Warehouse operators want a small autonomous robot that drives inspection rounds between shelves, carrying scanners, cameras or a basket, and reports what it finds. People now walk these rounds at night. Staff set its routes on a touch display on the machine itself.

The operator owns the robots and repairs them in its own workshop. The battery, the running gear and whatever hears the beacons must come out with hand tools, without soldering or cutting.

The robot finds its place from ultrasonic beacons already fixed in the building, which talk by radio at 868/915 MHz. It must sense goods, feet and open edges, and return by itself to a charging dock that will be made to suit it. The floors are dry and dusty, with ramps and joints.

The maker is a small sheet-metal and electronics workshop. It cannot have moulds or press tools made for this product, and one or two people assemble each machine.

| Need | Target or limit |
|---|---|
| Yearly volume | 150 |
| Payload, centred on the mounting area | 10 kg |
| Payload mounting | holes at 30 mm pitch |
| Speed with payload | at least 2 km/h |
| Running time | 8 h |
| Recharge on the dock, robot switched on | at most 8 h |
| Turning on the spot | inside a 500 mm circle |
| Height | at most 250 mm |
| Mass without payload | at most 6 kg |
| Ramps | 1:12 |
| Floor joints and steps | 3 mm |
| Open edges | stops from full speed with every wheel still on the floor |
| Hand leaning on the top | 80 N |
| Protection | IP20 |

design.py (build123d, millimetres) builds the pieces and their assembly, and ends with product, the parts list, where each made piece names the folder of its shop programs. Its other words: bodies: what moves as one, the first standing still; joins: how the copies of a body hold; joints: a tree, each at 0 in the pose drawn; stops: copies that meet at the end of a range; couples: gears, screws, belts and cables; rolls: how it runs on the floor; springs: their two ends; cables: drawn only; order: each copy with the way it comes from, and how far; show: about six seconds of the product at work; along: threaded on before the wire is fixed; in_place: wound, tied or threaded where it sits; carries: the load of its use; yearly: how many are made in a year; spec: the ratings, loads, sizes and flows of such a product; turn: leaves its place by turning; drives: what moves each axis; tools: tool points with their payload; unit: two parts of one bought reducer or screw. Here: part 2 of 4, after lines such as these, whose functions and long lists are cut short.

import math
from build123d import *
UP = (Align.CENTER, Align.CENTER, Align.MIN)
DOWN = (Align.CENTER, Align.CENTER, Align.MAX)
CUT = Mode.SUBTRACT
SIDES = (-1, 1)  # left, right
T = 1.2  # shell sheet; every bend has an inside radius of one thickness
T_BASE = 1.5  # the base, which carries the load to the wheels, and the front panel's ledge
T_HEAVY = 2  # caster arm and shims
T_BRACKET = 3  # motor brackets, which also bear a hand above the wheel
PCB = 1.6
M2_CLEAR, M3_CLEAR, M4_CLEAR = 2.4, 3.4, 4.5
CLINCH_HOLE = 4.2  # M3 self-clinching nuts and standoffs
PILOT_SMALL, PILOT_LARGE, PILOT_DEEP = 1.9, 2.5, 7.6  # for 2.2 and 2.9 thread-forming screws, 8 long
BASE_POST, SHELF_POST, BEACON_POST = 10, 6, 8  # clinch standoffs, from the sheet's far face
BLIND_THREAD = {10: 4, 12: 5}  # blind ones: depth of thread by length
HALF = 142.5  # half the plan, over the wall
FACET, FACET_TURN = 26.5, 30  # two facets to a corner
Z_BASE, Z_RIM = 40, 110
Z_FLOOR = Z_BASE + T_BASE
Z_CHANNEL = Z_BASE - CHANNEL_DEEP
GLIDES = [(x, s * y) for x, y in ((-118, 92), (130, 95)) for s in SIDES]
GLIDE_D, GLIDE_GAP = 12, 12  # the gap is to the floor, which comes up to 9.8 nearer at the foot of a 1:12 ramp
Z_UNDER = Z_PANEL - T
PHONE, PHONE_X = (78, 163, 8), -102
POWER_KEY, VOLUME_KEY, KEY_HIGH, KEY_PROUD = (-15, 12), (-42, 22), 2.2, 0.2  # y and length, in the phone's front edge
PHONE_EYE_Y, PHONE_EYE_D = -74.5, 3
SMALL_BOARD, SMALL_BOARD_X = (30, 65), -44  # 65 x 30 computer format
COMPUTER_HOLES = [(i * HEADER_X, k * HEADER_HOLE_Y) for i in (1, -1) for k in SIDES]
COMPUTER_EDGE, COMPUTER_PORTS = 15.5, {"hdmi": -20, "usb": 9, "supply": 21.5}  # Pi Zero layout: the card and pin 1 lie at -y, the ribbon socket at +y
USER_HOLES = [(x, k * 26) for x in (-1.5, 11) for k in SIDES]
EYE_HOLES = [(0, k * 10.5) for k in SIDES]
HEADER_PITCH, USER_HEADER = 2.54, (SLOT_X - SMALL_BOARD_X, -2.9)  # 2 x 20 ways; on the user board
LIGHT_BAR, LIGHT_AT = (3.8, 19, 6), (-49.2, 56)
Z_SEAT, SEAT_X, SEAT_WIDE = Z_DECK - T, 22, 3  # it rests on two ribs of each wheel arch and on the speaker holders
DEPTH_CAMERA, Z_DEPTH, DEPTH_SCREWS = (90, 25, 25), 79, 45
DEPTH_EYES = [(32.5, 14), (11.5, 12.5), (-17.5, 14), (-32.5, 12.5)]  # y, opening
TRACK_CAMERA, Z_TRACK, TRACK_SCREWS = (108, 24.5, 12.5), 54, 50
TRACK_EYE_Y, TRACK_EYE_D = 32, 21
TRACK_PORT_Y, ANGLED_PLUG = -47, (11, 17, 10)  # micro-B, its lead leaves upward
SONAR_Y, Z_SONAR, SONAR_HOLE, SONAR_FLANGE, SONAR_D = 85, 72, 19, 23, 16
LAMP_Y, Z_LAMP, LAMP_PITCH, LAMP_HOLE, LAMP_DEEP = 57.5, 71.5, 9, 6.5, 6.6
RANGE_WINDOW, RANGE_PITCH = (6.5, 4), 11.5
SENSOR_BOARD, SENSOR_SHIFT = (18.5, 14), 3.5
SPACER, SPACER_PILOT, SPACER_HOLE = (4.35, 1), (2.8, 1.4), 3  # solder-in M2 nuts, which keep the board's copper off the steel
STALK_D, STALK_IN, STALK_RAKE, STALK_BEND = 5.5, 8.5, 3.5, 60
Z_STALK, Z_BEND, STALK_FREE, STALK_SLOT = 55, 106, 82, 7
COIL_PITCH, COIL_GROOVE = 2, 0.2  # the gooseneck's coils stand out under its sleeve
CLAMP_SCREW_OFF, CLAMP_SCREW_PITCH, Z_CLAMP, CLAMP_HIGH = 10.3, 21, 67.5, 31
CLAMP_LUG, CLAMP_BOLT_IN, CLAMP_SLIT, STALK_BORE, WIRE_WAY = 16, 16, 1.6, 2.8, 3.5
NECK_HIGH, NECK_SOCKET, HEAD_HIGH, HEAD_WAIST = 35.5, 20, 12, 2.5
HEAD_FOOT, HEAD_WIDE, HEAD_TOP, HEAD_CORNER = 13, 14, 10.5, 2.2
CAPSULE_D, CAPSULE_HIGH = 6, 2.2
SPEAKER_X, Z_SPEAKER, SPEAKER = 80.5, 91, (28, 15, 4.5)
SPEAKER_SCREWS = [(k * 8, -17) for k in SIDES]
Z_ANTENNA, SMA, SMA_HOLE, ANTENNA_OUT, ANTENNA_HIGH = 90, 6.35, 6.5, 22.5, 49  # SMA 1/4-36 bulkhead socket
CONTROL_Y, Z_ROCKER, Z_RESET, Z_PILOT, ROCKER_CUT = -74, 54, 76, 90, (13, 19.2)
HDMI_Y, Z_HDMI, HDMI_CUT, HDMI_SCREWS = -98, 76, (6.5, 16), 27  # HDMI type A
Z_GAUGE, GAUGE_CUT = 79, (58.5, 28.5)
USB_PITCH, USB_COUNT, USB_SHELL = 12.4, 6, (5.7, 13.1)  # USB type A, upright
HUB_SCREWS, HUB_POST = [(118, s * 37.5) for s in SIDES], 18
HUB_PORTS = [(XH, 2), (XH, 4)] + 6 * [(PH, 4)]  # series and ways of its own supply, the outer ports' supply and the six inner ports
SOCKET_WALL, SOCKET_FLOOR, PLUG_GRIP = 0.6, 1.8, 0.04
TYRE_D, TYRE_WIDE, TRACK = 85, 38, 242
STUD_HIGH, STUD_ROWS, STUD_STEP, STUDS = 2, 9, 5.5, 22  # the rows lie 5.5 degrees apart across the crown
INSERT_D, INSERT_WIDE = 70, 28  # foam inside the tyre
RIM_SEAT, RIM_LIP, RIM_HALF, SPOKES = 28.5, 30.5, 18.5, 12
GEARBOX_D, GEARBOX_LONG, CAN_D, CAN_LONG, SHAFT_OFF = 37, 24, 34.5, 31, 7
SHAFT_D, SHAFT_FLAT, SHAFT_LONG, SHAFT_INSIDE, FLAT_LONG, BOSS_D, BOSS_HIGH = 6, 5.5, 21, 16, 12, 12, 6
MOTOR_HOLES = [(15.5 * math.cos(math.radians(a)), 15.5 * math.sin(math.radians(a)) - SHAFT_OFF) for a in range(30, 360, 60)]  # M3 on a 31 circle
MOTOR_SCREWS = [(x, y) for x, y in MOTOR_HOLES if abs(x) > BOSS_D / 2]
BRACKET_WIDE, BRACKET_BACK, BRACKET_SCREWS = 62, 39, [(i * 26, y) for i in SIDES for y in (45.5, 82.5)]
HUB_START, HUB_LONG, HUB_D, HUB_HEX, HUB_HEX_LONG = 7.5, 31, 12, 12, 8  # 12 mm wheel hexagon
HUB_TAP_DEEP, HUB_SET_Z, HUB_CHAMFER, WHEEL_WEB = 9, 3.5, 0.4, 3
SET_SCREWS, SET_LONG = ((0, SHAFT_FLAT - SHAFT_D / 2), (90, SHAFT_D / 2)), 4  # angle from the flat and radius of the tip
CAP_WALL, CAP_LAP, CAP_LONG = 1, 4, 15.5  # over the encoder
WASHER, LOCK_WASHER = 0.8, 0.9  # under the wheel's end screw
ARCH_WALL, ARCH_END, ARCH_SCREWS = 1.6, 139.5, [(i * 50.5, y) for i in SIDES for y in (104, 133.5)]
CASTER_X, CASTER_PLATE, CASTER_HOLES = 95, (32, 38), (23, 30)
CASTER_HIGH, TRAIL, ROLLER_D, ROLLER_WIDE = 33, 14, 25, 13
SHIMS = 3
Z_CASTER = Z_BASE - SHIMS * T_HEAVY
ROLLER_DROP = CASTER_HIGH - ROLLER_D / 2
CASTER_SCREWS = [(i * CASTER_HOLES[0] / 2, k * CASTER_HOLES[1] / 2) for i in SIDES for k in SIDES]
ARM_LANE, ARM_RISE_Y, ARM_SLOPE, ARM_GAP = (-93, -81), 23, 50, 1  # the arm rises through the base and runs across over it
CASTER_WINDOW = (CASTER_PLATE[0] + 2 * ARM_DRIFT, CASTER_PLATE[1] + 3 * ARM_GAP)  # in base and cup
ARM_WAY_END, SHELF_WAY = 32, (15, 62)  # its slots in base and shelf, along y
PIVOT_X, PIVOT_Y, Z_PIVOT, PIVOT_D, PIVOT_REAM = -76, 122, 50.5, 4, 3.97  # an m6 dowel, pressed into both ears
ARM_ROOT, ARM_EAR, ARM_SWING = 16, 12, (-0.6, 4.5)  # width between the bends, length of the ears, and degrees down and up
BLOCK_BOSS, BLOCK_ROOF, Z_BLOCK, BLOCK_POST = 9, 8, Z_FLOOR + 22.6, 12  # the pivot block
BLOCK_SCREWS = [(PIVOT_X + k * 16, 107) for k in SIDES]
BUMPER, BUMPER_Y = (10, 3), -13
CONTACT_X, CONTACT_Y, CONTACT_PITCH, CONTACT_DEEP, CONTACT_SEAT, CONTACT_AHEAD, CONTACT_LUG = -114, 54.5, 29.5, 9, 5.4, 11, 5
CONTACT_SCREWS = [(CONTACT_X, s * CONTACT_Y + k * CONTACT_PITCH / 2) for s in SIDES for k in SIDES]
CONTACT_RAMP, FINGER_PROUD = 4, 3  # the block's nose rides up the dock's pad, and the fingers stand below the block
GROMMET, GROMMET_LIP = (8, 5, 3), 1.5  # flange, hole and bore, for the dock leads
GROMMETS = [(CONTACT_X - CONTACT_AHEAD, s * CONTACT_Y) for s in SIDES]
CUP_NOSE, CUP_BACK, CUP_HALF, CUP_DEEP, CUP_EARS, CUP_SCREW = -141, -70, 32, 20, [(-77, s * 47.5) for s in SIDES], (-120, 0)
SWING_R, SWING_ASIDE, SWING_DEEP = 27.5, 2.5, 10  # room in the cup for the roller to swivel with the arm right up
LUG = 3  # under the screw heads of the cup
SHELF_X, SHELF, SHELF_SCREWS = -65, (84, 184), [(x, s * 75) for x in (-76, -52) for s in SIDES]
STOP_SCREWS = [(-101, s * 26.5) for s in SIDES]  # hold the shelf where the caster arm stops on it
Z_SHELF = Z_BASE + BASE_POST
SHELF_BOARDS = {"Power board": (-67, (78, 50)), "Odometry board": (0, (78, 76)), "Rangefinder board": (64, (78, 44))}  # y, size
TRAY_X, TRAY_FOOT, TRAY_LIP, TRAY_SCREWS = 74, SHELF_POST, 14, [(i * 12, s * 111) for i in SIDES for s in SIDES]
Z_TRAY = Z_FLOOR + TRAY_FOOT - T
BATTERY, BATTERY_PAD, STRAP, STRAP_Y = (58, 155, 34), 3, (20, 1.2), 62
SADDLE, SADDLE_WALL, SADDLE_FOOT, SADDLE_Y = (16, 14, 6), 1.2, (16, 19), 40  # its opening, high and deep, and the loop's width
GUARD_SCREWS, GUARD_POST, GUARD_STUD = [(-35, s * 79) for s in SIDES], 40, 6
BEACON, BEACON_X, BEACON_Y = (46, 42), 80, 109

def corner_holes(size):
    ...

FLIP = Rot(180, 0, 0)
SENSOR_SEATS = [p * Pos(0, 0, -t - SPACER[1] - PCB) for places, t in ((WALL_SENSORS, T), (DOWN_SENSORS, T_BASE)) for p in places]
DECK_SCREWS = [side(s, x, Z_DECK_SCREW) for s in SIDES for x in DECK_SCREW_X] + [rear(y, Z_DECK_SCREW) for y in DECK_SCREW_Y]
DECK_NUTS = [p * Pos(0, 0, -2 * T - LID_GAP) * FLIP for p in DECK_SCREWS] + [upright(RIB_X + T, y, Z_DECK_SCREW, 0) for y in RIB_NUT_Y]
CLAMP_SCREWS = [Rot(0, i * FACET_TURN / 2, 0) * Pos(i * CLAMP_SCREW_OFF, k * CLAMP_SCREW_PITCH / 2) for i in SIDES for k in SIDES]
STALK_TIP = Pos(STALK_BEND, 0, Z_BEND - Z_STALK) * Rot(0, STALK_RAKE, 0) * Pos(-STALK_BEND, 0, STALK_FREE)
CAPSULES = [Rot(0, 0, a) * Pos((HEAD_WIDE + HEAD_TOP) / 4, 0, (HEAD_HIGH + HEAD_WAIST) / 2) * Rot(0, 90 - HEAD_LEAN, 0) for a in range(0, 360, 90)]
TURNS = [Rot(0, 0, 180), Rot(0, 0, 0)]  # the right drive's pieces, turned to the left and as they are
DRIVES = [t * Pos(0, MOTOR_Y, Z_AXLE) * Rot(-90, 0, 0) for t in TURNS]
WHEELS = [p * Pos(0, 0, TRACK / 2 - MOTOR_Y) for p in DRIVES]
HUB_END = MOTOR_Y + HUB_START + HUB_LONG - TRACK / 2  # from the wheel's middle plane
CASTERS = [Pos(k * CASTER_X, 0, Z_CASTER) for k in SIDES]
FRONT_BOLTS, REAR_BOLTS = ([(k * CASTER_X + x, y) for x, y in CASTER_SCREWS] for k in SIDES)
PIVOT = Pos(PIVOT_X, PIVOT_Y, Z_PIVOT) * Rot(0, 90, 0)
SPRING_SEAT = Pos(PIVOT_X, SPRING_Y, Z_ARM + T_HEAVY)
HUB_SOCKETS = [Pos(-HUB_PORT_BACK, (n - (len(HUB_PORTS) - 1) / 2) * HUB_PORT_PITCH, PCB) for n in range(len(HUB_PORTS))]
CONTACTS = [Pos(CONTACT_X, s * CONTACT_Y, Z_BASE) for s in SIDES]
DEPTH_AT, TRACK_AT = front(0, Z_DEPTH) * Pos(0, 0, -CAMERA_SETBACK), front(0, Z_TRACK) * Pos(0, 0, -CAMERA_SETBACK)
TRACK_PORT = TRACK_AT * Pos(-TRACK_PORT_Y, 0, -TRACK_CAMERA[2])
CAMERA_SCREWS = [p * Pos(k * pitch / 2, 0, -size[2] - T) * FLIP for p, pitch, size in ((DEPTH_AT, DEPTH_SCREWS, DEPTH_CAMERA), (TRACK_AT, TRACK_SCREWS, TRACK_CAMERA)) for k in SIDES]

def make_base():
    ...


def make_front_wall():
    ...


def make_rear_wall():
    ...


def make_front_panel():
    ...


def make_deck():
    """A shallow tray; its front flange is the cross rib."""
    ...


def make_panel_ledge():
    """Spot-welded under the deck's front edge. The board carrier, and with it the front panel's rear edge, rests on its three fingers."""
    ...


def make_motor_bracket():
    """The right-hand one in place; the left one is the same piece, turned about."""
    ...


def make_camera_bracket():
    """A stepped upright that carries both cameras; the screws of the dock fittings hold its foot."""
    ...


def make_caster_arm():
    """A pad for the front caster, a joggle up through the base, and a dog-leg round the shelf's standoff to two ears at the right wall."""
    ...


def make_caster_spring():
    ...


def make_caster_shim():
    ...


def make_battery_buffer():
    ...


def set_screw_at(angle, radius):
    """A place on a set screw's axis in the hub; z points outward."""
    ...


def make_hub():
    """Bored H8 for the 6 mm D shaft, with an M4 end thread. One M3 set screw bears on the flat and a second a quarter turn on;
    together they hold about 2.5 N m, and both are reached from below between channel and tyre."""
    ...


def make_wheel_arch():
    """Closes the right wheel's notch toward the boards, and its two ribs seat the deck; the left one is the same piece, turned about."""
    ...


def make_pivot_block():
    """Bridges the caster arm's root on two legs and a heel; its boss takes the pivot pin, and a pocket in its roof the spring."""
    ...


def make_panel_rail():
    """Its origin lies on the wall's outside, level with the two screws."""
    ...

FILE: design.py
def make_stalk_clamp():
    """A slit block that fits the corner between side and facet; its origin is that corner's outside."""
    lean, wide, nose, back = math.radians(FACET_TURN / 2), 14, 7, 13
    face = lambda x: -T / math.cos(lean) - x * math.tan(lean)
    half = [(nose, face(nose)), (wide, face(wide)), (wide - 2, -back), (CLAMP_LUG / 2, -back), (CLAMP_LUG / 2, -CLAMP_BOLT_IN - 3.5)]
    with BuildPart() as clamp:
        with BuildSketch(Plane.XZ):
            Polygon(*half, *[(-x, z) for x, z in half[::-1]], align=None)
        extrude(amount=CLAMP_HIGH / 2, both=True)
        with Locations(Location((0, Z_STALK - Z_CLAMP, -STALK_IN), (-90, 0, 0))):
            Cylinder(STALK_D / 2, CLAMP_HIGH, align=UP, mode=CUT)
            Cylinder(WIRE_WAY / 2, CLAMP_HIGH, mode=CUT)
        with Locations((0, 0, -STALK_IN)):
            Box(CLAMP_SLIT, CLAMP_HIGH, back, align=DOWN, mode=CUT)
        with Locations(Location((0, 0, -CLAMP_BOLT_IN), (0, 90, 0))):
            Cylinder(PILOT_LARGE / 2, CLAMP_LUG, mode=CUT)
            Cylinder(1.6, CLAMP_LUG / 2, align=UP, mode=CUT)
        with Locations(*CLAMP_SCREWS):
            Cylinder(PILOT_SMALL / 2, T + PILOT_DEEP, align=DOWN, mode=CUT)
    return clamp.part


def octagon(across):
    """The microphone head's section: a square with its corners taken off."""
    with BuildSketch() as section:
        Rectangle(across, across)
        chamfer(section.vertices(), HEAD_CORNER)
    return section.sketch


def make_microphone_neck():
    sleeve, throat, bead = 14, 24, 0.7
    with BuildPart() as neck:
        with BuildSketch(Plane.XZ):
            Polygon((0, 0), (3.4, 0), (3.7, 0.5), (3.7, sleeve), (4.6, sleeve + 4), (4.8, throat - 1), (5.2, throat), (HEAD_WIDE / 2 + 0.3, NECK_HIGH), (0, NECK_HIGH), align=None)
            with Locations((4.4, sleeve + 5), (4.8, throat + 0.5)):
                Circle(bead)
        revolve(axis=Axis.Z)
        extrude(octagon(HEAD_FOOT), amount=NECK_HIGH, mode=Mode.INTERSECT)
        Cylinder(STALK_D / 2 + 0.1, NECK_SOCKET, align=UP, mode=CUT)
        Cylinder(WIRE_WAY / 2, NECK_HIGH, align=UP, mode=CUT)
        with Locations((0, 0, NECK_HIGH)):
            Cylinder(3.35, 3.5, align=DOWN, mode=CUT)
    return neck.part


def make_microphone_head():
    """Four capsules face away from one another; their wires meet in the bore, which is then potted."""
    with BuildPart() as head:
        loft([Plane.XY.offset(z) * octagon(across) for z, across in ((0, HEAD_FOOT), (HEAD_WAIST, HEAD_WIDE), (HEAD_HIGH, HEAD_TOP))], ruled=True)
        Cylinder(3.25, 3, align=DOWN)
        Cylinder(WIRE_WAY / 2, 2 * HEAD_HIGH + 2, mode=CUT)
        with Locations(*CAPSULES):
            Cylinder(CAPSULE_D / 2 + 0.1, 2 * CAPSULE_HIGH, mode=CUT)
            Cylinder(1.1, 5, align=DOWN, mode=CUT)
    return head.part


def make_microphone_cap():
    with BuildPart() as cap:
        loft([octagon(HEAD_TOP), Plane.XY.offset(1.2) * octagon(HEAD_TOP - 1.2)])
        Cylinder(WIRE_WAY / 2 - 0.1, 2, align=DOWN)
    return cap.part


def make_sonar_bezel():
    """A ringed grille on a sleeve that holds the transducer."""
    bore, body, deep, face = SONAR_D / 2 + 0.1, SONAR_HOLE / 2 - 0.15, 10, 3.5
    with BuildPart() as bezel:
        with BuildSketch(Plane.XZ):
            Polygon((0, face), (0, face - 1.2), (bore - 0.5, face - 1.2), (bore - 0.5, face - 2), (bore, face - 2), (bore, -deep), (body - 0.4, -deep), (body, 0.6 - deep),
                    (body, 0), (SONAR_FLANGE / 2, 0), (SONAR_FLANGE / 2, 1.8), (SONAR_FLANGE / 2 - 1.7, face), align=None)
        revolve(axis=Axis.Z)
        with BuildSketch(Plane.XY.offset(face)):
            for r in (7.4, 5.3, 3.2):
                Circle(r)
                Circle(r - 1.1, mode=CUT)
            with PolarLocations(0, 2, 45, 180):
                Rectangle(SONAR_D, 1, mode=CUT)
            Circle(1.1)
        extrude(amount=-1.2, mode=CUT)
    return bezel.part


def make_speaker_holder():
    """Its top edge is a seat for the deck."""
    top, low, deep = Z_SEAT - Z_SPEAKER, SPEAKER_SCREWS[0][1] - 5.5, 8
    with BuildPart() as holder:
        with BuildSketch():
            with Locations((0, (top + low) / 2)):
                RectangleRounded(SPEAKER[0] + 5, top - low, 3)
            with Locations(*SPEAKER_SCREWS):
                Circle(2.5, mode=CUT)  # heat-set inserts
            RectangleRounded(SPEAKER[0] - 10, SPEAKER[1] - 6, 2, mode=CUT)
        extrude(amount=-deep)
        with BuildSketch():
            RectangleRounded(SPEAKER[0] + 0.4, SPEAKER[1] + 0.4, 3)
        extrude(amount=-SPEAKER[2] - 0.1, mode=CUT)
    return holder.part


def prow(nose, half, back):
    """The cup's plan: a pointed bow on two straight sides."""
    with BuildSketch() as outline:
        Polygon((nose, 0), (nose + 1.05 * half, -half), (back, -half), (back, half), (nose + 1.05 * half, half), align=None)
        fillet(outline.vertices().group_by(Axis.X)[1], half)
        fillet(outline.vertices().group_by(Axis.X)[0], 2)
    return outline.sketch


def make_guide_cup():
    """Steers the front caster into the dock. Its bow is raked, so that it rides up a sill."""
    inner = CUP_HALF - 5
    with BuildPart() as cup:
        extrude(prow(CUP_NOSE, CUP_HALF, CUP_BACK), amount=-CUP_DEEP)
        with BuildSketch(Plane.XZ):
            Polygon((CUP_NOSE - 1, 0), (CUP_NOSE - 1, -CUP_DEEP), (CUP_NOSE + CUP_DEEP - 2, -CUP_DEEP), (CUP_NOSE - 1, -1), align=None)
            Polygon((CUP_BACK, -LUG), (CUP_BACK - 12, -CUP_DEEP), (CUP_BACK, -CUP_DEEP), align=None)
        extrude(amount=CUP_HALF, both=True, mode=CUT)
        with BuildSketch():
            with Locations((CUP_EARS[0][0], 0)):
                SlotCenterToCenter(2 * CUP_EARS[1][1], 14, rotation=90)
        extrude(amount=-LUG)
        loft([Plane.XY.offset(-LUG) * prow(CUP_NOSE + 12, inner, CUP_BACK + 1), Plane.XY.offset(-CUP_DEEP) * prow(CUP_NOSE + 3, CUP_HALF - 2, CUP_BACK + 1)], mode=CUT)
        with BuildSketch():
            add(prow(CUP_NOSE + 12, inner, CUP_BACK + 1))
            with Locations((-CASTER_X - CASTER_WINDOW[0] / 2, 0)):
                Rectangle(HALF, HALF, align=(Align.MAX, Align.CENTER), mode=CUT)
        extrude(amount=-LUG, mode=CUT)
        with Locations((-CASTER_X, 0)):
            Box(*CASTER_WINDOW, CUP_DEEP, align=DOWN, mode=CUT)
        with Locations(*[(-CASTER_X, s * SWING_ASIDE, -SWING_DEEP) for s in SIDES]):
            Cylinder(SWING_R, CUP_DEEP, align=DOWN, mode=CUT)
            Cone(SWING_R, SWING_R - SWING_DEEP + LUG, SWING_DEEP - LUG, align=UP, mode=CUT)
        with BuildSketch(Plane.YZ.offset(ARM_LANE[0] - ARM_GAP)):  # for the arm's joggle
            Polygon((ARM_RISE_Y - 2, 0), (ARM_RISE_Y - 2, -11), (ARM_WAY_END - 1, 0), align=None)
        extrude(amount=ARM_LANE[1] - ARM_LANE[0] + 2 * ARM_GAP, mode=CUT)
        with Locations(*CUP_EARS, CUP_SCREW):
            Cylinder(M3_CLEAR / 2, LUG, align=DOWN, mode=CUT)
    return cup.part


def make_contact_block():
    nose, back, half, ear = -20, 23, 11.5, CONTACT_PITCH / 2 + 9
    with BuildPart() as block:
        with BuildSketch() as outline:
            edge = [(nose, -half), (-10, -half), (0, -ear), (12, -half), (back, -half)]
            Polygon(*edge, *[(x, -y) for x, y in edge[::-1]], align=None)
            fillet([v for v in outline.vertices() if nose < v.X < back], 5)
            fillet([v for v in outline.vertices() if not nose + 0.1 < v.X < back - 0.1], 1.5)
        extrude(amount=-CONTACT_DEEP)
        with BuildSketch(Plane.XZ):
            Polygon((back, -LUG), (back - 6, -CONTACT_DEEP), (back, -CONTACT_DEEP), align=None)
            Polygon((nose, CONTACT_RAMP - CONTACT_DEEP), (nose, -CONTACT_DEEP), (nose + CONTACT_RAMP, -CONTACT_DEEP), align=None)
        extrude(amount=ear, both=True, mode=CUT)
        with Locations((-CONTACT_AHEAD, 0, -CONTACT_SEAT)):
            Box(11.4, 18.4, CONTACT_DEEP, align=DOWN, mode=CUT)
            Cylinder(GROMMET[0] / 2 + 0.4, 2 * CONTACT_DEEP, mode=CUT)
        with GridLocations(0, CONTACT_PITCH, 1, 2):
            Cylinder(M3_CLEAR / 2, CONTACT_DEEP, align=DOWN, mode=CUT)
            with Locations((0, 0, -CONTACT_LUG)):
                Cylinder(3.3, CONTACT_DEEP, align=DOWN, mode=CUT)
    return block.part


def make_glide():
    """A post under the base, on which a robot tipped by a hand comes to rest; z = 0 is the base's underside."""
    with BuildPart() as post:
        Cylinder(GLIDE_D / 2, Z_BASE - GLIDE_GAP, align=DOWN)
        fillet(post.edges().group_by(Axis.Z)[0], 3)
        Cylinder(PILOT_LARGE / 2, PILOT_DEEP, align=DOWN, mode=CUT)
    return post.part


# ---------------------------------------------------------------- Circuit boards, bare

def board(size, holes, d, shift=0):
    with BuildPart() as pcb:
        with BuildSketch():
            with Locations((0, shift)):
                RectangleRounded(*size, 1.5)
            with Locations(*holes):
                Circle(d / 2, mode=CUT)
        extrude(amount=PCB)
    return pcb.part


def shelf_board(name):
    size = SHELF_BOARDS[name][1]
    return board(size, corner_holes(size), 3.2)


def make_power_board():
    return shelf_board("Power board")


def make_odometry_board():
    return shelf_board("Odometry board")


def make_rangefinder_board():
    return shelf_board("Rangefinder board")


def make_beacon_board():
    return board(BEACON, corner_holes(BEACON), 3.2)


def make_user_board():
    with BuildPart() as pcb:
        add(board(SMALL_BOARD, USER_HOLES, 2.7))
        with Locations(USER_HEADER), GridLocations(HEADER_PITCH, HEADER_PITCH, 2, 20):
            Cylinder(0.5, PCB, align=UP, mode=CUT)
    return pcb.part


def make_sensor_board():
    return board(SENSOR_BOARD, [(k * RANGE_PITCH / 2, 0) for k in SIDES], SPACER_HOLE, SENSOR_SHIFT)


def make_headlight_board():
    with BuildPart() as pcb:
        with BuildSketch() as outline:
            Rectangle(2 * LAMP_PITCH + 7, 9)
            with Locations((0, -8)):
                Rectangle(8, 9)
            fillet(outline.vertices(), 1)
            with GridLocations(LAMP_PITCH, HEADER_PITCH, 3, 2):
                Circle(0.45, mode=CUT)
        extrude(amount=PCB)
    return pcb.part


# ---------------------------------------------------------------- Bought: running gear

def make_gearmotor_case():
    """37 mm spur gearbox and motor can; the face that seats is z = 0, the output shaft is the z axis."""
    end = -GEARBOX_LONG - CAN_LONG
    with BuildPart() as case:
        with Locations((0, -SHAFT_OFF)):
            Cylinder(GEARBOX_D / 2, GEARBOX_LONG, align=DOWN)
            Cylinder(CAN_D / 2, -end, align=DOWN)
        fillet(case.edges().group_by(Axis.Z)[0], 2)
        Cylinder(BOSS_D / 2, BOSS_HIGH, align=UP)
        chamfer(case.edges().group_by(Axis.Z)[-1], 0.5)
        with Locations((0, -SHAFT_OFF, end)):
            Cylinder(5, 2.5, align=DOWN)  # rear bearing
            with Locations((0, 0, 2)):
                Cylinder(12, CAN_LONG - 4, align=UP, mode=CUT)  # room for the armature, inside the magnets
        with Locations((0, -SHAFT_OFF, -7.9)):
            Cylinder(1.53, 60, align=DOWN, mode=CUT)
            Cylinder(4.1, 8.2, align=DOWN, mode=CUT)
        with Locations((0, 0, -SHAFT_INSIDE - 0.1)):
            Cylinder(SHAFT_D / 2 + 0.02, 30, align=UP, mode=CUT)
        with Locations(*MOTOR_HOLES):
            Cylinder(1.5, 5, align=DOWN, mode=CUT)
    return case.part


def make_gearmotor_shaft():
    with BuildPart() as shaft:
        with Locations((0, 0, -SHAFT_INSIDE)):
            Cylinder(SHAFT_D / 2 - 0.01, SHAFT_LONG + SHAFT_INSIDE, align=UP)
        chamfer(shaft.edges().group_by(Axis.Z)[-1], 0.4)
        with Locations((0, SHAFT_FLAT - SHAFT_D / 2, SHAFT_LONG - FLAT_LONG)):
            Box(SHAFT_D, SHAFT_D, FLAT_LONG, align=(Align.CENTER, Align.MIN, Align.MIN), mode=CUT)
    return shaft.part


def make_gearmotor_rotor():
    """Pinion, five-slot armature, commutator and the encoder's magnet disc, about its own axis."""
    end = -GEARBOX_LONG - CAN_LONG
    with BuildPart() as rotor:
        with BuildSketch(Plane.XY.offset(-GEARBOX_LONG - 4)):
            Circle(11.5)
            with PolarLocations(9, 5):
                Rectangle(6, 2, mode=CUT)
        extrude(amount=-17)
        for d, top, long in ((3, -8, -end + 1), (7.6, -8, 8), (7, end + 10, 7), (14, end - 6, 3)):
            with Locations((0, 0, top)):
                Cylinder(d / 2, long, align=DOWN)
    return rotor.part


def make_gearmotor_encoder():
    """Two Hall sensors beside the magnet, and the block from which the motor's two wires and the encoder's lead leave."""
    with BuildPart() as encoder:
        Cylinder(CAN_D / 2 - 1, PCB, align=DOWN)
        Cylinder(2, PCB, align=DOWN, mode=CUT)
        with PolarLocations(8.6, 2, 45, 180):
            Box(1.6, 4, 6.5, align=DOWN)
        with Locations((0, -11)):
            Box(14, 5, 8, align=DOWN)
    return encoder.part


def make_gearmotor_cap():
    """Covers the magnet disc. It is pushed over the can's end, which is z = 0; the leads leave by a window."""
    with BuildPart() as cap:
        with Locations((0, 0, CAP_LAP)):
            Cylinder(CAN_D / 2 + CAP_WALL, CAP_LONG, align=DOWN)
        fillet(cap.edges().group_by(Axis.Z)[0], CAP_WALL)
        with Locations((0, 0, CAP_LAP)):
            Cylinder(CAN_D / 2, CAP_LONG - CAP_WALL, align=DOWN, mode=CUT)
        with Locations((0, -11)):
            Box(14.4, 5.4, CAP_LONG, align=DOWN, mode=CUT)
    return cap.part


def make_rim():
    """Its origin is the wheel's middle; z points outward."""
    with BuildPart() as rim:
        with BuildSketch(Plane.XZ):
            half = [(RIM_SEAT, RIM_HALF - 2), (RIM_LIP, RIM_HALF - 2), (RIM_LIP, RIM_HALF - 0.6), (RIM_LIP - 0.6, RIM_HALF), (RIM_SEAT - 2, RIM_HALF), (RIM_SEAT - 3, RIM_HALF - 2), (RIM_SEAT - 2, RIM_HALF - 8)]
            Polygon(*half, *[(r, -z) for r, z in half[::-1]], align=None)
        revolve(axis=Axis.Z)
        with BuildSketch(Plane.XY.offset(RIM_HALF - 1)):
            Circle(9)
            with PolarLocations((RIM_SEAT + 6) / 2, SPOKES):
                Rectangle(RIM_SEAT - 8, 3)
        extrude(amount=-6)
        with Locations((0, 0, HUB_END - 5)):
            Cylinder(9, 10, align=UP)
        with BuildSketch(Plane.XY.offset(HUB_END)):
            RegularPolygon(HUB_HEX / 2 + 0.05, 6, major_radius=False)
        extrude(amount=-5, mode=CUT)
        Cylinder(2.15, TYRE_WIDE, mode=CUT)
        with Locations((0, 0, HUB_END + WHEEL_WEB)):
            Cylinder(5.5, RIM_HALF, align=UP, mode=CUT)
    return rim.part


def make_tyre():
    """A ball-shaped crown with staggered rows of studs."""
    crown, half, bead = TYRE_D / 2 - STUD_HIGH, TYRE_WIDE / 2, RIM_HALF - 2
    with BuildPart() as tyre:
        with BuildSketch(Plane.XZ) as section:
            Circle(crown)
            edge = [(RIM_SEAT, bead), (RIM_LIP, bead), (RIM_LIP, half - 0.6), (RIM_LIP + 0.6, half), (TYRE_D, half)]
            Polygon(*[(r, -z) for r, z in edge], *edge[::-1], align=None, mode=Mode.INTERSECT)
            fillet([v for v in section.vertices() if v.X > RIM_LIP + 1 and abs(v.Y) > bead], 2)
        revolve(axis=Axis.Z)
        Cylinder(INSERT_D / 2, INSERT_WIDE, mode=CUT)
        rows = range(-(STUD_ROWS // 2), STUD_ROWS // 2 + 1)
        with Locations(*[Rot(0, 0, 90 + (n + k % 2 / 2) * 360 / STUDS) * Rot(0, 90 + k * STUD_STEP, 0) * Pos(0, 0, crown - 0.5) for k in rows for n in range(STUDS)]):
            Cone(1.7, 1.1, STUD_HIGH + 0.5, align=UP)
    return tyre.part


def make_tyre_insert():
    with BuildPart() as insert:
        Cylinder(INSERT_D / 2, INSERT_WIDE)
        Cylinder(RIM_SEAT, TYRE_WIDE, mode=CUT)
    return insert.part


def make_caster_plate():
    """Top plate, upper race and king pin."""
    with BuildPart() as plate:
        with BuildSketch():
            RectangleRounded(*CASTER_PLATE, 3)
            with Locations(*CASTER_SCREWS):
                Circle(M3_CLEAR / 2, mode=CUT)
        extrude(amount=-T)
        with BuildSketch(Plane.XZ):
            Polygon((0, -T), (13, -T), (12, -4), (3, -4), (3, -6.2), (8, -6.2), (8, -7.2), (7, -8), (4, -8), (3.5, -9.2), (0, -9.6), align=None)
        revolve(axis=Axis.Z)
    return plate.part


def make_caster_fork():
    axle, inside = -ROLLER_DROP, ROLLER_WIDE / 2 + 1
    with BuildPart() as fork:
        with Locations((0, 0, -4.05)):
            Cylinder(14, 7, align=DOWN)
        fillet(fork.edges().group_by(Axis.Z)[-1], 2)
        with Locations((0, 0, -6.15)):
            Cylinder(14 - T, 7, align=DOWN, mode=CUT)
        Cylinder(3.05, 20, mode=CUT)
        with Locations(Location((TRAIL, 0, axle), (90, 0, 0))):
            Cylinder(ROLLER_D / 2 + 1.2, 2 * inside, mode=CUT)  # the skirt is notched for the roller
        for s in SIDES:
            with BuildSketch(Plane.XZ.offset(s * (inside + T / 2))):
                Polygon((-10.5, -6), (-10.5, -11), (TRAIL - 3.2, axle - 3.2), (TRAIL + 4.1, axle + 1.8), (10.5, -11), (10.5, -6), align=None)
                with Locations((TRAIL, axle)):
                    Circle(4.6)
            extrude(amount=T / 2, both=True)
        with Locations(Location((TRAIL, 0, axle), (90, 0, 0))):
            Cylinder(2, 2 * inside)
            with Locations(*[(0, 0, s * (inside + T + 0.5)) for s in SIDES]):
                Cylinder(3.4, 1)  # rivet heads
    return fork.part


def make_caster_roller():
    with BuildPart() as roller:
        Cylinder(ROLLER_D / 2, ROLLER_WIDE)
        fillet(roller.edges().filter_by(GeomType.CIRCLE), 2.5)
        with Locations(*[(0, 0, s * ROLLER_WIDE / 2) for s in SIDES]):
            Cylinder(8, 2, mode=CUT)
        Cylinder(4, ROLLER_WIDE + 1.6)
        Cylinder(2.05, 2 * ROLLER_WIDE, mode=CUT)
    return roller.part


# ---------------------------------------------------------------- Bought: sensors, computer and supply

def turned(*profile):
    with BuildPart() as part:
        with BuildSketch(Plane.XZ):
            Polygon(*profile, align=None)
        revolve(axis=Axis.Z)
    return part.part


def slab(length, width, thickness, r):
    with BuildPart() as part:
        with BuildSketch():
            RectangleRounded(length, width, r)
        extrude(amount=-thickness)
    return part.part


def camera_body(size, pitch):
    """The front is z = 0; a shallow seat there takes the glass, and two M3 threads lie in the back."""
    with BuildPart() as camera:
        with BuildSketch():
            SlotOverall(*size[:2])
        extrude(amount=-size[2])
        fillet(camera.faces().sort_by(Axis.Z)[0].edges(), 2)
        with BuildSketch():
            SlotOverall(size[0] - 2, size[1] - 2)
        extrude(amount=-3, mode=CUT)
        with Locations(*[(k * pitch / 2, 0, -size[2]) for k in SIDES]):
            Cylinder(1.5, 4, align=UP, mode=CUT)
    return camera.part


def make_depth_camera():
    return camera_body(DEPTH_CAMERA, DEPTH_SCREWS)


def make_tracking_camera():
    return camera_body(TRACK_CAMERA, TRACK_SCREWS)

def make_tracking_camera_plug():
    """The angled plug of the camera's own lead; its origin is the port in the camera's back."""
    with BuildPart() as plug:
        with Locations((0, ANGLED_PLUG[1] / 2 - 5)):
            add(slab(*ANGLED_PLUG, 2))
        fillet(plug.faces().sort_by(Axis.Z)[0].edges(), 1.5)
    return plug.part


def camera_front(size, eyes):
    """The black front plate, with a well for each lens."""
    with BuildPart() as glass:
        with BuildSketch():
            SlotOverall(size[0] - 2, size[1] - 2)
            for y, d in eyes:
                with Locations((-y, 0)):
                    Circle(d / 2, mode=CUT)
        extrude(amount=-3)
    return glass.part


def make_depth_camera_front():
    return camera_front(DEPTH_CAMERA, [(y, 8) for y, d in DEPTH_EYES])


def make_tracking_camera_front():
    return camera_front(TRACK_CAMERA, [(k * TRACK_EYE_Y, 16) for k in SIDES])


def lens(d, rise):
    with BuildPart() as glass:
        with BuildSketch(Plane.XZ):
            with BuildLine():
                TangentArc((0, 0), (d / 2, -rise), tangent=(1, 0))
                Polyline((d / 2, -rise), (d / 2, -3), (0, -3), (0, 0))
            make_face()
        revolve(axis=Axis.Z)
    return glass.part


def make_depth_lens():
    return lens(8, 1)


def make_fisheye_lens():
    return lens(16, 2.4)


def screen_outline():
    with BuildSketch() as outline:
        RectangleRounded(PHONE[0] - 5, PHONE[1] - 7, 6)
        with Locations((0, 5.5 - PHONE[1] / 2)):
            SlotOverall(10, 7, rotation=90, mode=CUT)  # notch for the phone's own camera
    return outline.sketch


def phone_key(y, length):
    with BuildPart() as key:
        with BuildSketch(Plane.YZ.offset(-PHONE[0] / 2 - KEY_PROUD)):
            with Locations((y, -PHONE[2] / 2)):
                SlotOverall(length, KEY_HIGH)
        extrude(amount=2)
        with BuildSketch(Plane.YZ.offset(2 - PHONE[0] / 2 - KEY_PROUD)):  # its flange, behind the phone's frame
            with Locations((y, -PHONE[2] / 2)):
                SlotOverall(length + 1, KEY_HIGH + 1)
        extrude(amount=-0.6)
    return key.part


def make_phone_power_key():
    return phone_key(*POWER_KEY)


def make_phone_volume_key():
    return phone_key(*VOLUME_KEY)


def make_phone_lens():
    return lens(PHONE_EYE_D, 0.3)


def make_phone():
    with BuildPart() as phone:
        with BuildSketch():
            RectangleRounded(*PHONE[:2], 9)
        extrude(amount=-PHONE[2])
        fillet(phone.faces().sort_by(Axis.Z)[0].edges(), 2.5)
        extrude(screen_outline(), amount=-1.2, mode=CUT)
        with Locations((0, PHONE[1] / 2, -PHONE[2] / 2)):
            Box(8.4, 12, 2.6, mode=CUT)  # USB type C
        for key in (POWER_KEY, VOLUME_KEY):
            add(phone_key(*key), mode=CUT)
        with Locations((0, PHONE_EYE_Y)):
            Cylinder(PHONE_EYE_D / 2, 3, align=DOWN, mode=CUT)
    return phone.part


def make_phone_screen():
    with BuildPart() as screen:
        extrude(Plane.XY.offset(-1.2) * screen_outline(), amount=0.9)
    return screen.part


def make_computer():
    with BuildPart() as computer:
        add(board(SMALL_BOARD, COMPUTER_HOLES, 2.75))
        for x, y, size in ((1, -5, (12, 12, 1.2)), (-2, -25.5, (12, 11, 1.4)), (0, 30.5, (16, 4, 1.2))):  # processor, card, ribbon socket
            with Locations((x, y, PCB)):
                Box(*size, align=UP)
        for name, y in COMPUTER_PORTS.items():
            with Locations((COMPUTER_EDGE, y, PCB)):
                Box(*((7.6, 11.2, 3.3) if name == "hdmi" else (5.6, 7.5, 2.6)), align=(Align.MAX, Align.CENTER, Align.MIN))
    return computer.part


def make_computer_header():
    with BuildPart() as header:
        Box(2 * HEADER_PITCH, 20 * HEADER_PITCH, 2.5, align=UP)
        with GridLocations(HEADER_PITCH, HEADER_PITCH, 2, 20):
            Box(0.64, 0.64, 8.5, align=UP)
    return header.part


def make_user_header():
    with BuildPart() as header:
        add(make_computer_header())
        with GridLocations(HEADER_PITCH, HEADER_PITCH, 2, 20):
            Box(0.64, 0.64, 3, align=DOWN)
    return header.part


def make_upward_camera():
    with BuildPart() as camera:
        add(board((24, 25), EYE_HOLES, M2_CLEAR))
        with Locations((0, 0, PCB)):
            Box(8.5, 8.5, 4.5, align=UP)
            Cylinder(3.75, 9.8, align=UP)
            with Locations((0, 0, 9)):
                Cone(1.2, 2.8, 0.8, align=UP, mode=CUT)
        with Locations((9, 0)):
            Box(5, 16, 2.5, align=DOWN)  # ribbon socket
    return camera.part


def make_top_light():
    return slab(*LIGHT_BAR, 0.3)


def crimp_plug(series, ways, grip=PLUG_GRIP):
    """A JST housing with its key rib and a hole for each crimped core; z = 0 is the face of the board."""
    pitch, ends, wide, high, mated = series
    long = (ways - 1) * pitch + ends
    with BuildPart() as plug:
        with Locations((0, 0, SOCKET_FLOOR)):
            Box(long - 2 * SOCKET_WALL + grip, wide - 2 * SOCKET_WALL, high - SOCKET_FLOOR, align=UP)
            Box(long / 2, wide / 2, high - SOCKET_FLOOR, align=(Align.CENTER, Align.MIN, Align.MIN))
        with Locations((0, 0, high)):
            Box(long, wide, mated - high, align=UP)
        with Locations((0, 0, mated)), GridLocations(pitch, 0, ways, 1):
            Box(0.7 * pitch, 0.8 * pitch, 1, align=DOWN, mode=CUT)
    return plug.part


def make_usb_hub():
    """Its origin lies under the board, in the wall's inner face; the six outer sockets hang below it, and the keyed inner ones stand on it."""
    deep, wide = 30, 84
    with BuildPart() as hub:
        with Locations((-deep / 2 - 0.3, 0)):
            add(board((deep, wide), [(x - HALF + T + deep / 2 + 0.3, y) for x, y in HUB_SCREWS], 3.2))
        with Locations((-26, 0, PCB)):
            Box(7, 7, 1, align=UP)
        for place, (series, ways) in zip(HUB_SOCKETS, HUB_PORTS):
            pitch, ends, across, high, mated = series
            with Locations(place):
                Box((ways - 1) * pitch + ends, across, high, align=UP)
                add(crimp_plug(series, ways, 0), mode=CUT)
    return hub.part


def make_usb_socket():
    with BuildPart() as socket:
        Box(USB_SHELL[0], USB_SHELL[1] + 1.3, 17, align=DOWN)
        Box(USB_SHELL[0] - 0.6, USB_SHELL[1] - 0.6, 9, align=DOWN, mode=CUT)
        with Locations((1.2, 0, -0.6)):
            Box(1.8, 11, 9, align=DOWN)
    return socket.part


def make_hdmi_socket():
    with BuildPart() as socket:
        with BuildSketch():
            SlotOverall(HDMI_SCREWS + 9, 9, rotation=90)
        extrude(amount=-6)
        add(slab(10, 20, 22, 2))
        Box(4.6, 14, 7, align=DOWN, mode=CUT)
        with Locations((0, 0, -1)):
            Box(1.2, 11, 7, align=DOWN)
        with GridLocations(0, HDMI_SCREWS, 1, 2):
            Cylinder(1.5, 6, align=DOWN, mode=CUT)
    return socket.part


def make_battery():
    with BuildPart() as pack:
        Box(*BATTERY, align=UP)
        fillet(pack.edges(), 2)
    return pack.part


def make_battery_strap():
    wide, high = BATTERY[0], BATTERY[2] + BATTERY_PAD + T
    with BuildPart() as strap:
        with BuildSketch(Plane.XZ):
            with Locations((0, high / 2)):
                RectangleRounded(wide + 2 * STRAP[1], high + 2 * STRAP[1], 2 + STRAP[1])
                RectangleRounded(wide, high, 1.2, mode=CUT)
            with Locations((0, high + 1.5 * STRAP[1])):
                Rectangle(BATTERY[0] - 10, STRAP[1])  # the lap that closes it
        extrude(amount=STRAP[0] / 2, both=True)
    return strap.part


def make_wire_saddle():
    """A nylon loop on a self-adhesive foot, which is z = 0; leads press in through the slit in its top."""
    high, deep, wide = SADDLE
    with BuildPart() as saddle:
        with BuildSketch():
            RectangleRounded(*SADDLE_FOOT, 2)
        extrude(amount=SADDLE_WALL)
        with BuildSketch(Plane.YZ):
            with Locations((0, SADDLE_WALL + deep / 2)):
                RectangleRounded(high + 2 * SADDLE_WALL, deep + 2 * SADDLE_WALL, 1 + SADDLE_WALL)
                RectangleRounded(high, deep, 1, mode=CUT)
                with Locations((high / 2, 0)):
                    Rectangle(3 * SADDLE_WALL, 0.6, mode=CUT)
        extrude(amount=wide / 2, both=True)
    return saddle.part


def make_sonar():
    with BuildPart() as sonar:
        Cylinder(SONAR_D / 2, 12, align=DOWN)
        Cylinder(SONAR_D / 2 - 1.2, 1, align=DOWN, mode=CUT)
        with GridLocations(10, 0, 2, 1):
            Cylinder(0.5, 18, align=DOWN)
            Cylinder(0.6, 1, align=DOWN, mode=CUT)
    return sonar.part


def make_speaker():
    with BuildPart() as speaker:
        add(slab(*SPEAKER, 3))
        with BuildSketch():
            RectangleRounded(SPEAKER[0] - 2.4, SPEAKER[1] - 2, 2)
        extrude(amount=-0.8, mode=CUT)
        with Locations((0, 0, -SPEAKER[2])), GridLocations(5, 0, 2, 1):
            Box(2, 3, 0.6, align=DOWN)
    return speaker.part


def make_capsule():
    return turned((0, 0), (CAPSULE_D / 2 - 0.3, 0), (CAPSULE_D / 2, -0.3), (CAPSULE_D / 2, -CAPSULE_HIGH), (0, -CAPSULE_HIGH))


def make_stalk():
    """A gooseneck, raked back a little above the front panel."""
    with BuildPart() as stalk:
        with BuildLine(Plane.XZ):
            foot = Line((0, 0), (0, Z_BEND - Z_STALK))
            bend = JernArc(foot @ 1, foot % 1, STALK_BEND, -STALK_RAKE)
            PolarLine(bend @ 1, STALK_FREE, 90 - STALK_RAKE)
        with BuildSketch():
            Circle(STALK_D / 2)
            Circle(STALK_BORE / 2, mode=CUT)
        sweep()
        with Locations(*[STALK_TIP * Pos(0, 0, -along) for along in range(NECK_SOCKET + 1, STALK_FREE, COIL_PITCH)]):
            Torus(STALK_D / 2 + 1 - COIL_GROOVE, 1, mode=CUT)
    return stalk.part


def make_contact_carrier():
    return slab(11, 18, PCB, 0.5)


def make_contact_springs():
    tip = CONTACT_SEAT + PCB - CONTACT_DEEP - FINGER_PROUD
    with BuildPart() as springs:
        Box(10, 11, 1.2, align=DOWN)
        with BuildSketch(Plane.XZ):
            Polygon((-5, -1), (5, -1), (1.2, tip), (0, tip), align=None)
        finger = extrude(amount=0.9, both=True)
        with GridLocations(0, 7.4, 1, 2):
            add(finger)
    return springs.part


# ---------------------------------------------------------------- Bought: panel parts. The panel's outside is z = 0

def make_lamp_holder():
    r = LAMP_HOLE / 2
    return turned((2.5, 1.4), (3.4, 1.4), (4, 0.7), (4, 0), (r - 0.05, 0), (r - 0.05, -T - 0.05), (r + 0.35, -T - 0.05), (r - 0.15, -T - 2.5), (r - 0.15, 1 - LAMP_DEEP), (2.5, 1 - LAMP_DEEP))


def make_lamp():
    with BuildPart() as lamp:
        Cylinder(2.9, 1, align=UP)
        Cylinder(2.5, 8.6, align=UP)
        fillet(lamp.edges().group_by(Axis.Z)[-1], 2.4)
        with GridLocations(0, HEADER_PITCH, 1, 2):
            Cylinder(0.3, 3, align=DOWN)
    return lamp.part


def make_button_body():
    with BuildPart() as body:
        add(turned((0, 1), (6.5, 1), (6.5, 3.5), (6, 3.5), (6, 4.5), (7.6, 4.5), (8.5, 3), (8.5, 0), (6, 0), (6, -9), (5, -9), (5, -13), (0, -13)))
        with GridLocations(5, 0, 2, 1), Locations((0, 0, -13)):
            Box(0.5, 2.2, 4, align=DOWN)
    return body.part


def make_button_cap():
    with BuildPart() as cap:
        with Locations((0, 0, 1)):
            Cylinder(5.9, 7, align=UP)
            with Locations((0, 0, 1.5)):
                Cylinder(6.4, 1, align=UP)  # collar, under the body's lip
        fillet(cap.edges().group_by(Axis.Z)[-1], 3.4)
    return cap.part


def charge_socket(pin):
    with BuildPart() as socket:
        add(turned((0, -1), (pin / 2, -1), (pin / 2, -9), (3.15, -9), (3.15, 2), (6.2, 2), (6.9, 1.2), (6.9, 0), (6, 0), (6, -14), (0, -14)))
        with GridLocations(0, 5, 1, 2), Locations((0, 0, -14)):
            Box(2.2, 0.4, 4.5, align=DOWN)
    return socket.part


def make_fast_charge_socket():
    """5.5 x 2.5 jack; the 19 V adaptor's plug cannot enter it."""
    return charge_socket(2.5)


def make_slow_charge_socket():
    """5.5 x 2.1 jack."""
    return charge_socket(2)


def snap_case(rim, cut, deep):
    """A rim on a box that snaps into its cut-out by a wedge at each end of x."""
    with BuildPart() as case:
        with Locations((0, 0, 2)):
            add(slab(*rim, 2, 1))
        chamfer(case.faces().sort_by(Axis.Z)[-1].edges(), 0.5)
        Box(cut[0] - 0.3, cut[1] - 0.3, deep, align=DOWN)
        with BuildSketch(Plane.XZ):
            end = cut[0] / 2 - 0.2
            Polygon((end, -T - 0.05), (end + 0.7, -T - 0.05), (end, -0.65 * deep), align=None)
            mirror(about=Plane.YZ)
        extrude(amount=cut[1] * 0.22, both=True)
    return case.part


def make_switch_housing():
    with BuildPart() as housing:
        add(snap_case((21, 15), ROCKER_CUT[::-1], 12.5))
        Box(16.9, 11.3, 6, mode=CUT)
        with Locations((0, 0, -12.5), (7, 0, -12.5)):
            Box(0.8, 4.8, 7.5, align=DOWN)
    return housing.part


def make_switch_rocker():
    with BuildPart() as rocker:
        with BuildSketch(Plane.XZ):
            Polygon((-8.3, -3), (8.3, -3), (8.3, 2.3), (0, 2.5), (-7.8, 5.3), (-8.3, 2), align=None)
        extrude(amount=5.5, both=True)
    return rocker.part


def make_gauge():
    with BuildPart() as gauge:
        add(snap_case((61.3, 33.3), GAUGE_CUT, 11.5))
        with Locations((0, -1, 2)):
            Box(44, 14, 1, align=DOWN, mode=CUT)
        with Locations((14, -12, 2), (20, -12, 2)):
            Cylinder(1.8, 0.8)  # its two keys
    return gauge.part


def make_gauge_screen():
    return slab(44, 14, 0.8, 0.3)


def make_antenna_socket():
    with BuildPart() as socket:
        Cylinder(SMA / 2, 8.5, align=UP)
        Cylinder(SMA / 2, T, align=DOWN)
        with BuildSketch(Plane.XY.offset(-T)):
            RegularPolygon(4, 6, major_radius=False)
        extrude(amount=-2)
        Cylinder(1.8, 10, align=DOWN)
    return socket.part


def make_antenna_elbow():
    with BuildPart() as elbow:
        with BuildSketch(Plane.XY.offset(4)):
            RegularPolygon(4, 6, major_radius=False)
        extrude(amount=8)
        with Locations((0, 0, 12)):
            Cylinder(2.8, ANTENNA_OUT - 12, align=UP)
        with Locations((0, 0, ANTENNA_OUT)):
            Box(7, 7, 7)
        Cylinder(SMA / 2, 8.5, align=UP, mode=CUT)
    return elbow.part


def make_antenna_rod():
    high = ANTENNA_HIGH - 3.5
    with BuildPart() as rod:
        with BuildSketch(Plane.XZ):
            with BuildLine():
                Polyline((0, high), (0, 0), (3, 0), (3, 2), (4, 3.5))
                ThreePointArc((4, 3.5), (4.2, high / 2), (2.8, high - 2.5))
                RadiusArc((2.8, high - 2.5), (0, high), -2.9)
            make_face()
        revolve(axis=Axis.Z)
    return rod.part


# ---------------------------------------------------------------- Bought: fasteners

PAN_HEADS = {2: (4, 1.6), 2.2: (4.2, 1.8), 2.9: (5.5, 2.4), 3: (5.6, 2.4), 4: (8, 3.1)}


def pan_screw(d, length):
    across, high = PAN_HEADS[d]
    point = 0.8 * d if d % 1 else 0.12 * d
    with BuildPart() as screw:
        Cylinder(across / 2, high, align=UP)
        fillet(screw.edges().group_by(Axis.Z)[-1], 0.55 * high)
        Cylinder(d / 2, length - point, align=DOWN)
        with Locations((0, 0, -length)):
            Cone(d / 2 - min(point, 0.4 * d), d / 2, point, align=UP)
        with Locations((0, 0, high)), PolarLocations(0, 2, 0, 180):
            Box(0.55 * across, 0.13 * across, 0.6 * high, align=DOWN, mode=CUT)
    return screw.part


def button_screw(length):
    """M3, with a hexagon socket in its domed head."""
    with BuildPart() as screw:
        with BuildSketch(Plane.XZ):
            with BuildLine():
                Polyline((1.3, 1.65), (0, 1.65), (0, -length), (1.15, -length), (1.5, 0.36 - length), (1.5, 0), (2.85, 0), (2.85, 0.25))
                RadiusArc((2.85, 0.25), (1.3, 1.65), -3.5)
            make_face()
        revolve(axis=Axis.Z)
        with BuildSketch(Plane.XY.offset(1.65)):
            RegularPolygon(1, 6, major_radius=False)
        extrude(amount=-1.1, mode=CUT)
    return screw.part


def hexagon(across, high, bore):
    with BuildPart() as nut:
        with BuildSketch():
            RegularPolygon(across / 2, 6, major_radius=False)
            Circle(bore / 2, mode=CUT)
        extrude(amount=high)
    return nut.part


def ring(outside, bore, low, high):
    return turned((bore / 2, low), (outside / 2, low), (outside / 2, high), (bore / 2, high))


def make_grommet():
    flange, groove, bore = (d / 2 for d in GROMMET)
    with BuildPart() as grommet:
        with Locations((0, 0, GROMMET_LIP / 2), (0, 0, -T_BASE - GROMMET_LIP / 2)):
            Cylinder(flange, GROMMET_LIP)
        fillet(grommet.edges(), 0.4 * GROMMET_LIP)
        Cylinder(groove, T_BASE, align=DOWN)
        with Locations((0, 0, GROMMET_LIP)):
            Cylinder(bore, T_BASE + 2 * GROMMET_LIP, align=DOWN, mode=CUT)
        fillet(grommet.edges().filter_by(GeomType.CIRCLE).filter_by(lambda e: abs(e.radius - bore) < 0.01), 0.2 * GROMMET_LIP)
    return grommet.part


def make_lock_washer():
    with BuildPart() as washer:
        add(ring(7.6, 4.1, 0, LOCK_WASHER))
        Box(4, 0.5, 2 * LOCK_WASHER, align=(Align.MIN, Align.CENTER, Align.CENTER), mode=CUT)
    return washer.part


def clinch_nut(across, high):
    return turned((1.5, -0.9), (CLINCH_HOLE / 2, -0.9), (CLINCH_HOLE / 2, 0), (across / 2, 0), (across / 2, high), (1.5, high))


def blind_standoff(length):
    """Its closed head lies flush in the base's underside, and is painted over."""
    floor = length - BLIND_THREAD[length]
    return turned((0, 0), (CLINCH_HOLE / 2, 0), (CLINCH_HOLE / 2, length), (1.5, length), (1.5, floor), (0, floor))


def make_guard_standoff():
    with BuildPart() as standoff:
        with BuildSketch():
            RegularPolygon(2.75, 6, major_radius=False, rotation=30)
        extrude(amount=GUARD_POST)
        Cylinder(1.5, GUARD_STUD, align=DOWN)
        with Locations((0, 0, GUARD_POST)):
            Cylinder(1.5, GUARD_STUD, align=DOWN, mode=CUT)
    return standoff.part


def make_pivot_pin():
    with BuildPart() as pin:
        Cylinder(PIVOT_D / 2, ARM_ROOT + 4 * T_HEAVY, align=UP)
        chamfer(pin.edges().filter_by(GeomType.CIRCLE), 0.4)
    return pin.part


def make_arm_bumper():
    d, high = BUMPER
    return turned((0, 0), (0, -high), (0.42 * d, -high), (d / 2, 0))


def make_sensor_nut():
    """Its shoulder, which is soldered to the board's face, is z = 0."""
    (across, high), (pilot, deep) = SPACER, SPACER_PILOT
    return turned((1, -deep), (pilot / 2, -deep), (pilot / 2, 0), (across / 2, 0), (across / 2, high), (1, high))


def make_set_screw():
    with BuildPart() as screw:
        Cylinder(1.5, SET_LONG, align=DOWN)
        chamfer(screw.edges().group_by(Axis.Z)[0], 0.36)
        with BuildSketch():
            RegularPolygon(0.75, 6, major_radius=False)
        extrude(amount=-1.5, mode=CUT)
    return screw.part


def from_below(points, z):
    return [Pos(x, y, z) * FLIP for x, y in points]


def from_above(points, z):
    return [Pos(x, y, z) for x, y in points]


if __name__ == "__main__":
    bracket, arch, hub, shim = make_motor_bracket(), make_wheel_arch(), make_hub(), make_caster_shim()
    case, shaft, rotor, encoder = make_gearmotor_case(), make_gearmotor_shaft(), make_gearmotor_rotor(), make_gearmotor_encoder()
    rim, tyre, tyre_insert = make_rim(), make_tyre(), make_tyre_insert()
    caster_plate, fork, roller = make_caster_plate(), make_caster_fork(), make_caster_roller()
    block, contact_carrier, contact_springs, glide = make_contact_block(), make_contact_carrier(), make_contact_springs(), make_glide()
    rail, clamp, stalk, capsule = make_panel_rail(), make_stalk_clamp(), make_stalk(), make_capsule()
    neck, head, cap = make_microphone_neck(), make_microphone_head(), make_microphone_cap()
    bezel, sonar, holder, speaker = make_sonar_bezel(), make_sonar(), make_speaker_holder(), make_speaker()
    sensor, beacon, headlight, lamp, lamp_holder = make_sensor_board(), make_beacon_board(), make_headlight_board(), make_lamp(), make_lamp_holder()
    depth_lens, fisheye, usb_socket, strap = make_depth_lens(), make_fisheye_lens(), make_usb_socket(), make_battery_strap()
    button, button_cap, lock_washer = make_button_body(), make_button_cap(), make_lock_washer()
    antenna_socket, elbow, rod = make_antenna_socket(), make_antenna_elbow(), make_antenna_rod()
    m2x4, m3x4, m3x5, m3x6, m3x8, m3x12, m3x16, m4x6, m4x10 = (pan_screw(*size) for size in ((2, 4), (3, 4), (3, 5), (3, 6), (3, 8), (3, 12), (3, 16), (4, 6), (4, 10)))
    st22x8, st22x13, st29x8, st29x9, st29x16 = (pan_screw(*size) for size in ((2.2, 8), (2.2, 13), (2.9, 8), (2.9, 9.5), (2.9, 16)))
    button_m3x8, button_m3x10, small_clinch, motor_cap, saddle = button_screw(8), button_screw(10), clinch_nut(5.6, 1.4), make_gearmotor_cap(), make_wire_saddle()
    clinch, set_screw, guard_post, usb_plug = clinch_nut(6.3, 1.5), make_set_screw(), make_guard_standoff(), crimp_plug(*HUB_PORTS[-1])
    base_post, shelf_post, beacon_post = (ring(CLINCH_HOLE, 3, 0, length) for length in (BASE_POST, SHELF_POST, BEACON_POST))
    stop_post, block_post = blind_standoff(BASE_POST), blind_standoff(BLOCK_POST)
    sensor_nut, panel_nut, sma_nut, hub_post = make_sensor_nut(), hexagon(14, 3, 12), hexagon(8, 2, SMA), hexagon(5.5, HUB_POST, 3)
    washer, insert, grommet, buffer = ring(9, 4.3, 0, WASHER), ring(5, 4, -6, 0), make_grommet(), make_battery_buffer()
    behind, motor_end = Pos(0, 0, -T), -GEARBOX_LONG - CAN_LONG - 2.5
    shelf_at, tray_at, phone_at = Pos(SHELF_X, 0, Z_SHELF), Pos(TRAY_X, 0, Z_TRAY), Pos(PHONE_X, 0, Z_UNDER)
    assembly = Compound(children=[
        Location() * make_base(),  # Base-1
        Location() * make_front_wall(),  # Front wall-1
        Location() * make_rear_wall(),  # Rear wall-1
        Pos(0, 0, Z_UNDER) * make_front_panel(),  # Front panel-1
        Location() * make_deck(),  # Deck-1
        Pos(0, 0, Z_SEAT - T_BASE) * make_panel_ledge(),  # Panel ledge-1
        *[p * clinch for p in from_above(REAR_BOLTS + CUP_EARS, Z_FLOOR)],  # Base nut
        *[p * base_post for p in from_above(SHELF_SCREWS, Z_BASE)],  # Base standoff
        *[p * stop_post for p in from_above(STOP_SCREWS, Z_BASE)],  # Stop standoff
        *[p * block_post for p in from_above(BLOCK_SCREWS, Z_BASE)],  # Block standoff
        *[p * small_clinch for p in DECK_NUTS],  # Deck nut
        *[p * m3x8 for p in DECK_SCREWS],  # Deck screw
        *[t * bracket for t in TURNS],  # Motor bracket
        *[t * p * clinch for t in TURNS for p in from_above(BRACKET_SCREWS, Z_CHANNEL + T_BASE + T_BRACKET)],  # Bracket nut
        *[t * p * m3x8 for t in TURNS for p in from_below(BRACKET_SCREWS, Z_CHANNEL)],  # Bracket screw
        *[p * case for p in DRIVES],  # Gearmotor case
        *[p * shaft for p in DRIVES],  # Gearmotor shaft
        *[p * Pos(0, -SHAFT_OFF) * rotor for p in DRIVES],  # Gearmotor rotor
        *[p * Pos(0, -SHAFT_OFF, motor_end) * encoder for p in DRIVES],  # Gearmotor encoder
        *[p * Pos(0, -SHAFT_OFF, -GEARBOX_LONG - CAN_LONG) * motor_cap for p in DRIVES],  # Gearmotor cap
        *[p * q * m3x6 for p in DRIVES for q in from_above(MOTOR_SCREWS, T_BRACKET)],  # Motor screw
        *[p * Pos(0, 0, HUB_START) * hub for p in DRIVES],  # Hub
        *[p * Pos(0, 0, HUB_START) * set_screw_at(angle, tip + SET_LONG) * set_screw for p in DRIVES for angle, tip in SET_SCREWS],  # Set screw
        *[p * rim for p in WHEELS],  # Rim
        *[p * tyre for p in WHEELS],  # Tyre
        *[p * tyre_insert for p in WHEELS],  # Tyre insert
        *[p * Pos(0, 0, HUB_END + WHEEL_WEB) * washer for p in WHEELS],  # Wheel washer
        *[p * Pos(0, 0, HUB_END + WHEEL_WEB + WASHER) * lock_washer for p in WHEELS],  # Lock washer
        *[p * Pos(0, 0, HUB_END + WHEEL_WEB + WASHER + LOCK_WASHER) * m4x10 for p in WHEELS],  # Wheel screw
        *[t * arch for t in TURNS],  # Wheel arch
        *[t * p * st22x8 for t in TURNS for p in from_below(ARCH_SCREWS, Z_BASE)],  # Arch screw
        Location() * make_caster_arm(),  # Caster arm-1
        *[p * clinch for p in from_above(FRONT_BOLTS, Z_CASTER + T_HEAVY)],  # Arm nut
        Pos(-CASTER_X, BUMPER_Y, Z_CASTER + T_HEAVY) * FLIP * make_arm_bumper(),  # Arm bumper-1
        SPRING_SEAT * Pos(0, 0, -T_HEAVY) * shelf_post,  # Spring pilot-1
        SPRING_SEAT * make_caster_spring(),  # Caster spring-1
        Location() * make_pivot_block(),  # Pivot block-1
        PIVOT * Pos(0, 0, -ARM_ROOT / 2 - 2 * T_HEAVY) * make_pivot_pin(),  # Pivot pin-1
        *[p * m3x16 for p in from_above(BLOCK_SCREWS, Z_BLOCK)],  # Block screw
        *[CASTERS[1] * Pos(0, 0, n * T_HEAVY) * shim for n in reversed(range(SHIMS))],  # Caster shim
        *[p * caster_plate for p in CASTERS],  # Caster plate
        *[p * fork for p in CASTERS],  # Caster fork
        *[p * Pos(TRAIL, 0, -ROLLER_DROP) * Rot(90, 0, 0) * roller for p in CASTERS],  # Caster roller
        *[CASTERS[0] * p * m3x5 for p in from_below(CASTER_SCREWS, -T)],  # Caster screw
        *[CASTERS[1] * p * m3x12 for p in from_below(CASTER_SCREWS, -T)],  # Rear caster screw
        Pos(0, 0, Z_BASE) * make_guide_cup(),  # Guide cup-1
        *[p * button_m3x8 for p in from_below(CUP_EARS + [CUP_SCREW], Z_BASE - LUG)],  # Cup screw
        *[p * grommet for p in from_above(GROMMETS, Z_FLOOR)],  # Grommet
        *[p * block for p in CONTACTS],  # Contact block
        *[p * Pos(-CONTACT_AHEAD, 0, -CONTACT_SEAT) * contact_carrier for p in CONTACTS],  # Contact carrier
        *[p * Pos(-CONTACT_AHEAD, 0, -CONTACT_SEAT - PCB) * contact_springs for p in CONTACTS],  # Contact springs
        *[p * button_m3x10 for p in from_below(CONTACT_SCREWS, Z_BASE - CONTACT_LUG)],  # Contact screw
        *[p * glide for p in from_above(GLIDES, Z_BASE)],  # Glide
        *[p * st29x8 for p in from_above(GLIDES, Z_FLOOR)],  # Glide screw
        Location() * make_camera_bracket(),  # Camera bracket-1
        *[p * clinch for p in from_above(CONTACT_SCREWS + [CUP_SCREW], Z_FLOOR + T)],  # Foot nut
        DEPTH_AT * make_depth_camera(),  # Depth camera-1
        DEPTH_AT * make_depth_camera_front(),  # Depth camera front-1
        *[DEPTH_AT * Pos(-y, 0) * depth_lens for y, d in DEPTH_EYES],  # Depth lens
        TRACK_AT * make_tracking_camera(),  # Tracking camera-1
        TRACK_AT * make_tracking_camera_front(),  # Tracking camera front-1
        *[TRACK_AT * Pos(k * TRACK_EYE_Y, 0) * fisheye for k in SIDES],  # Fisheye lens
        TRACK_PORT * make_tracking_camera_plug(),  # Tracking camera plug-1
        *[p * m3x4 for p in CAMERA_SCREWS],  # Camera screw
        *[p * sensor for p in SENSOR_SEATS],  # Sensor board
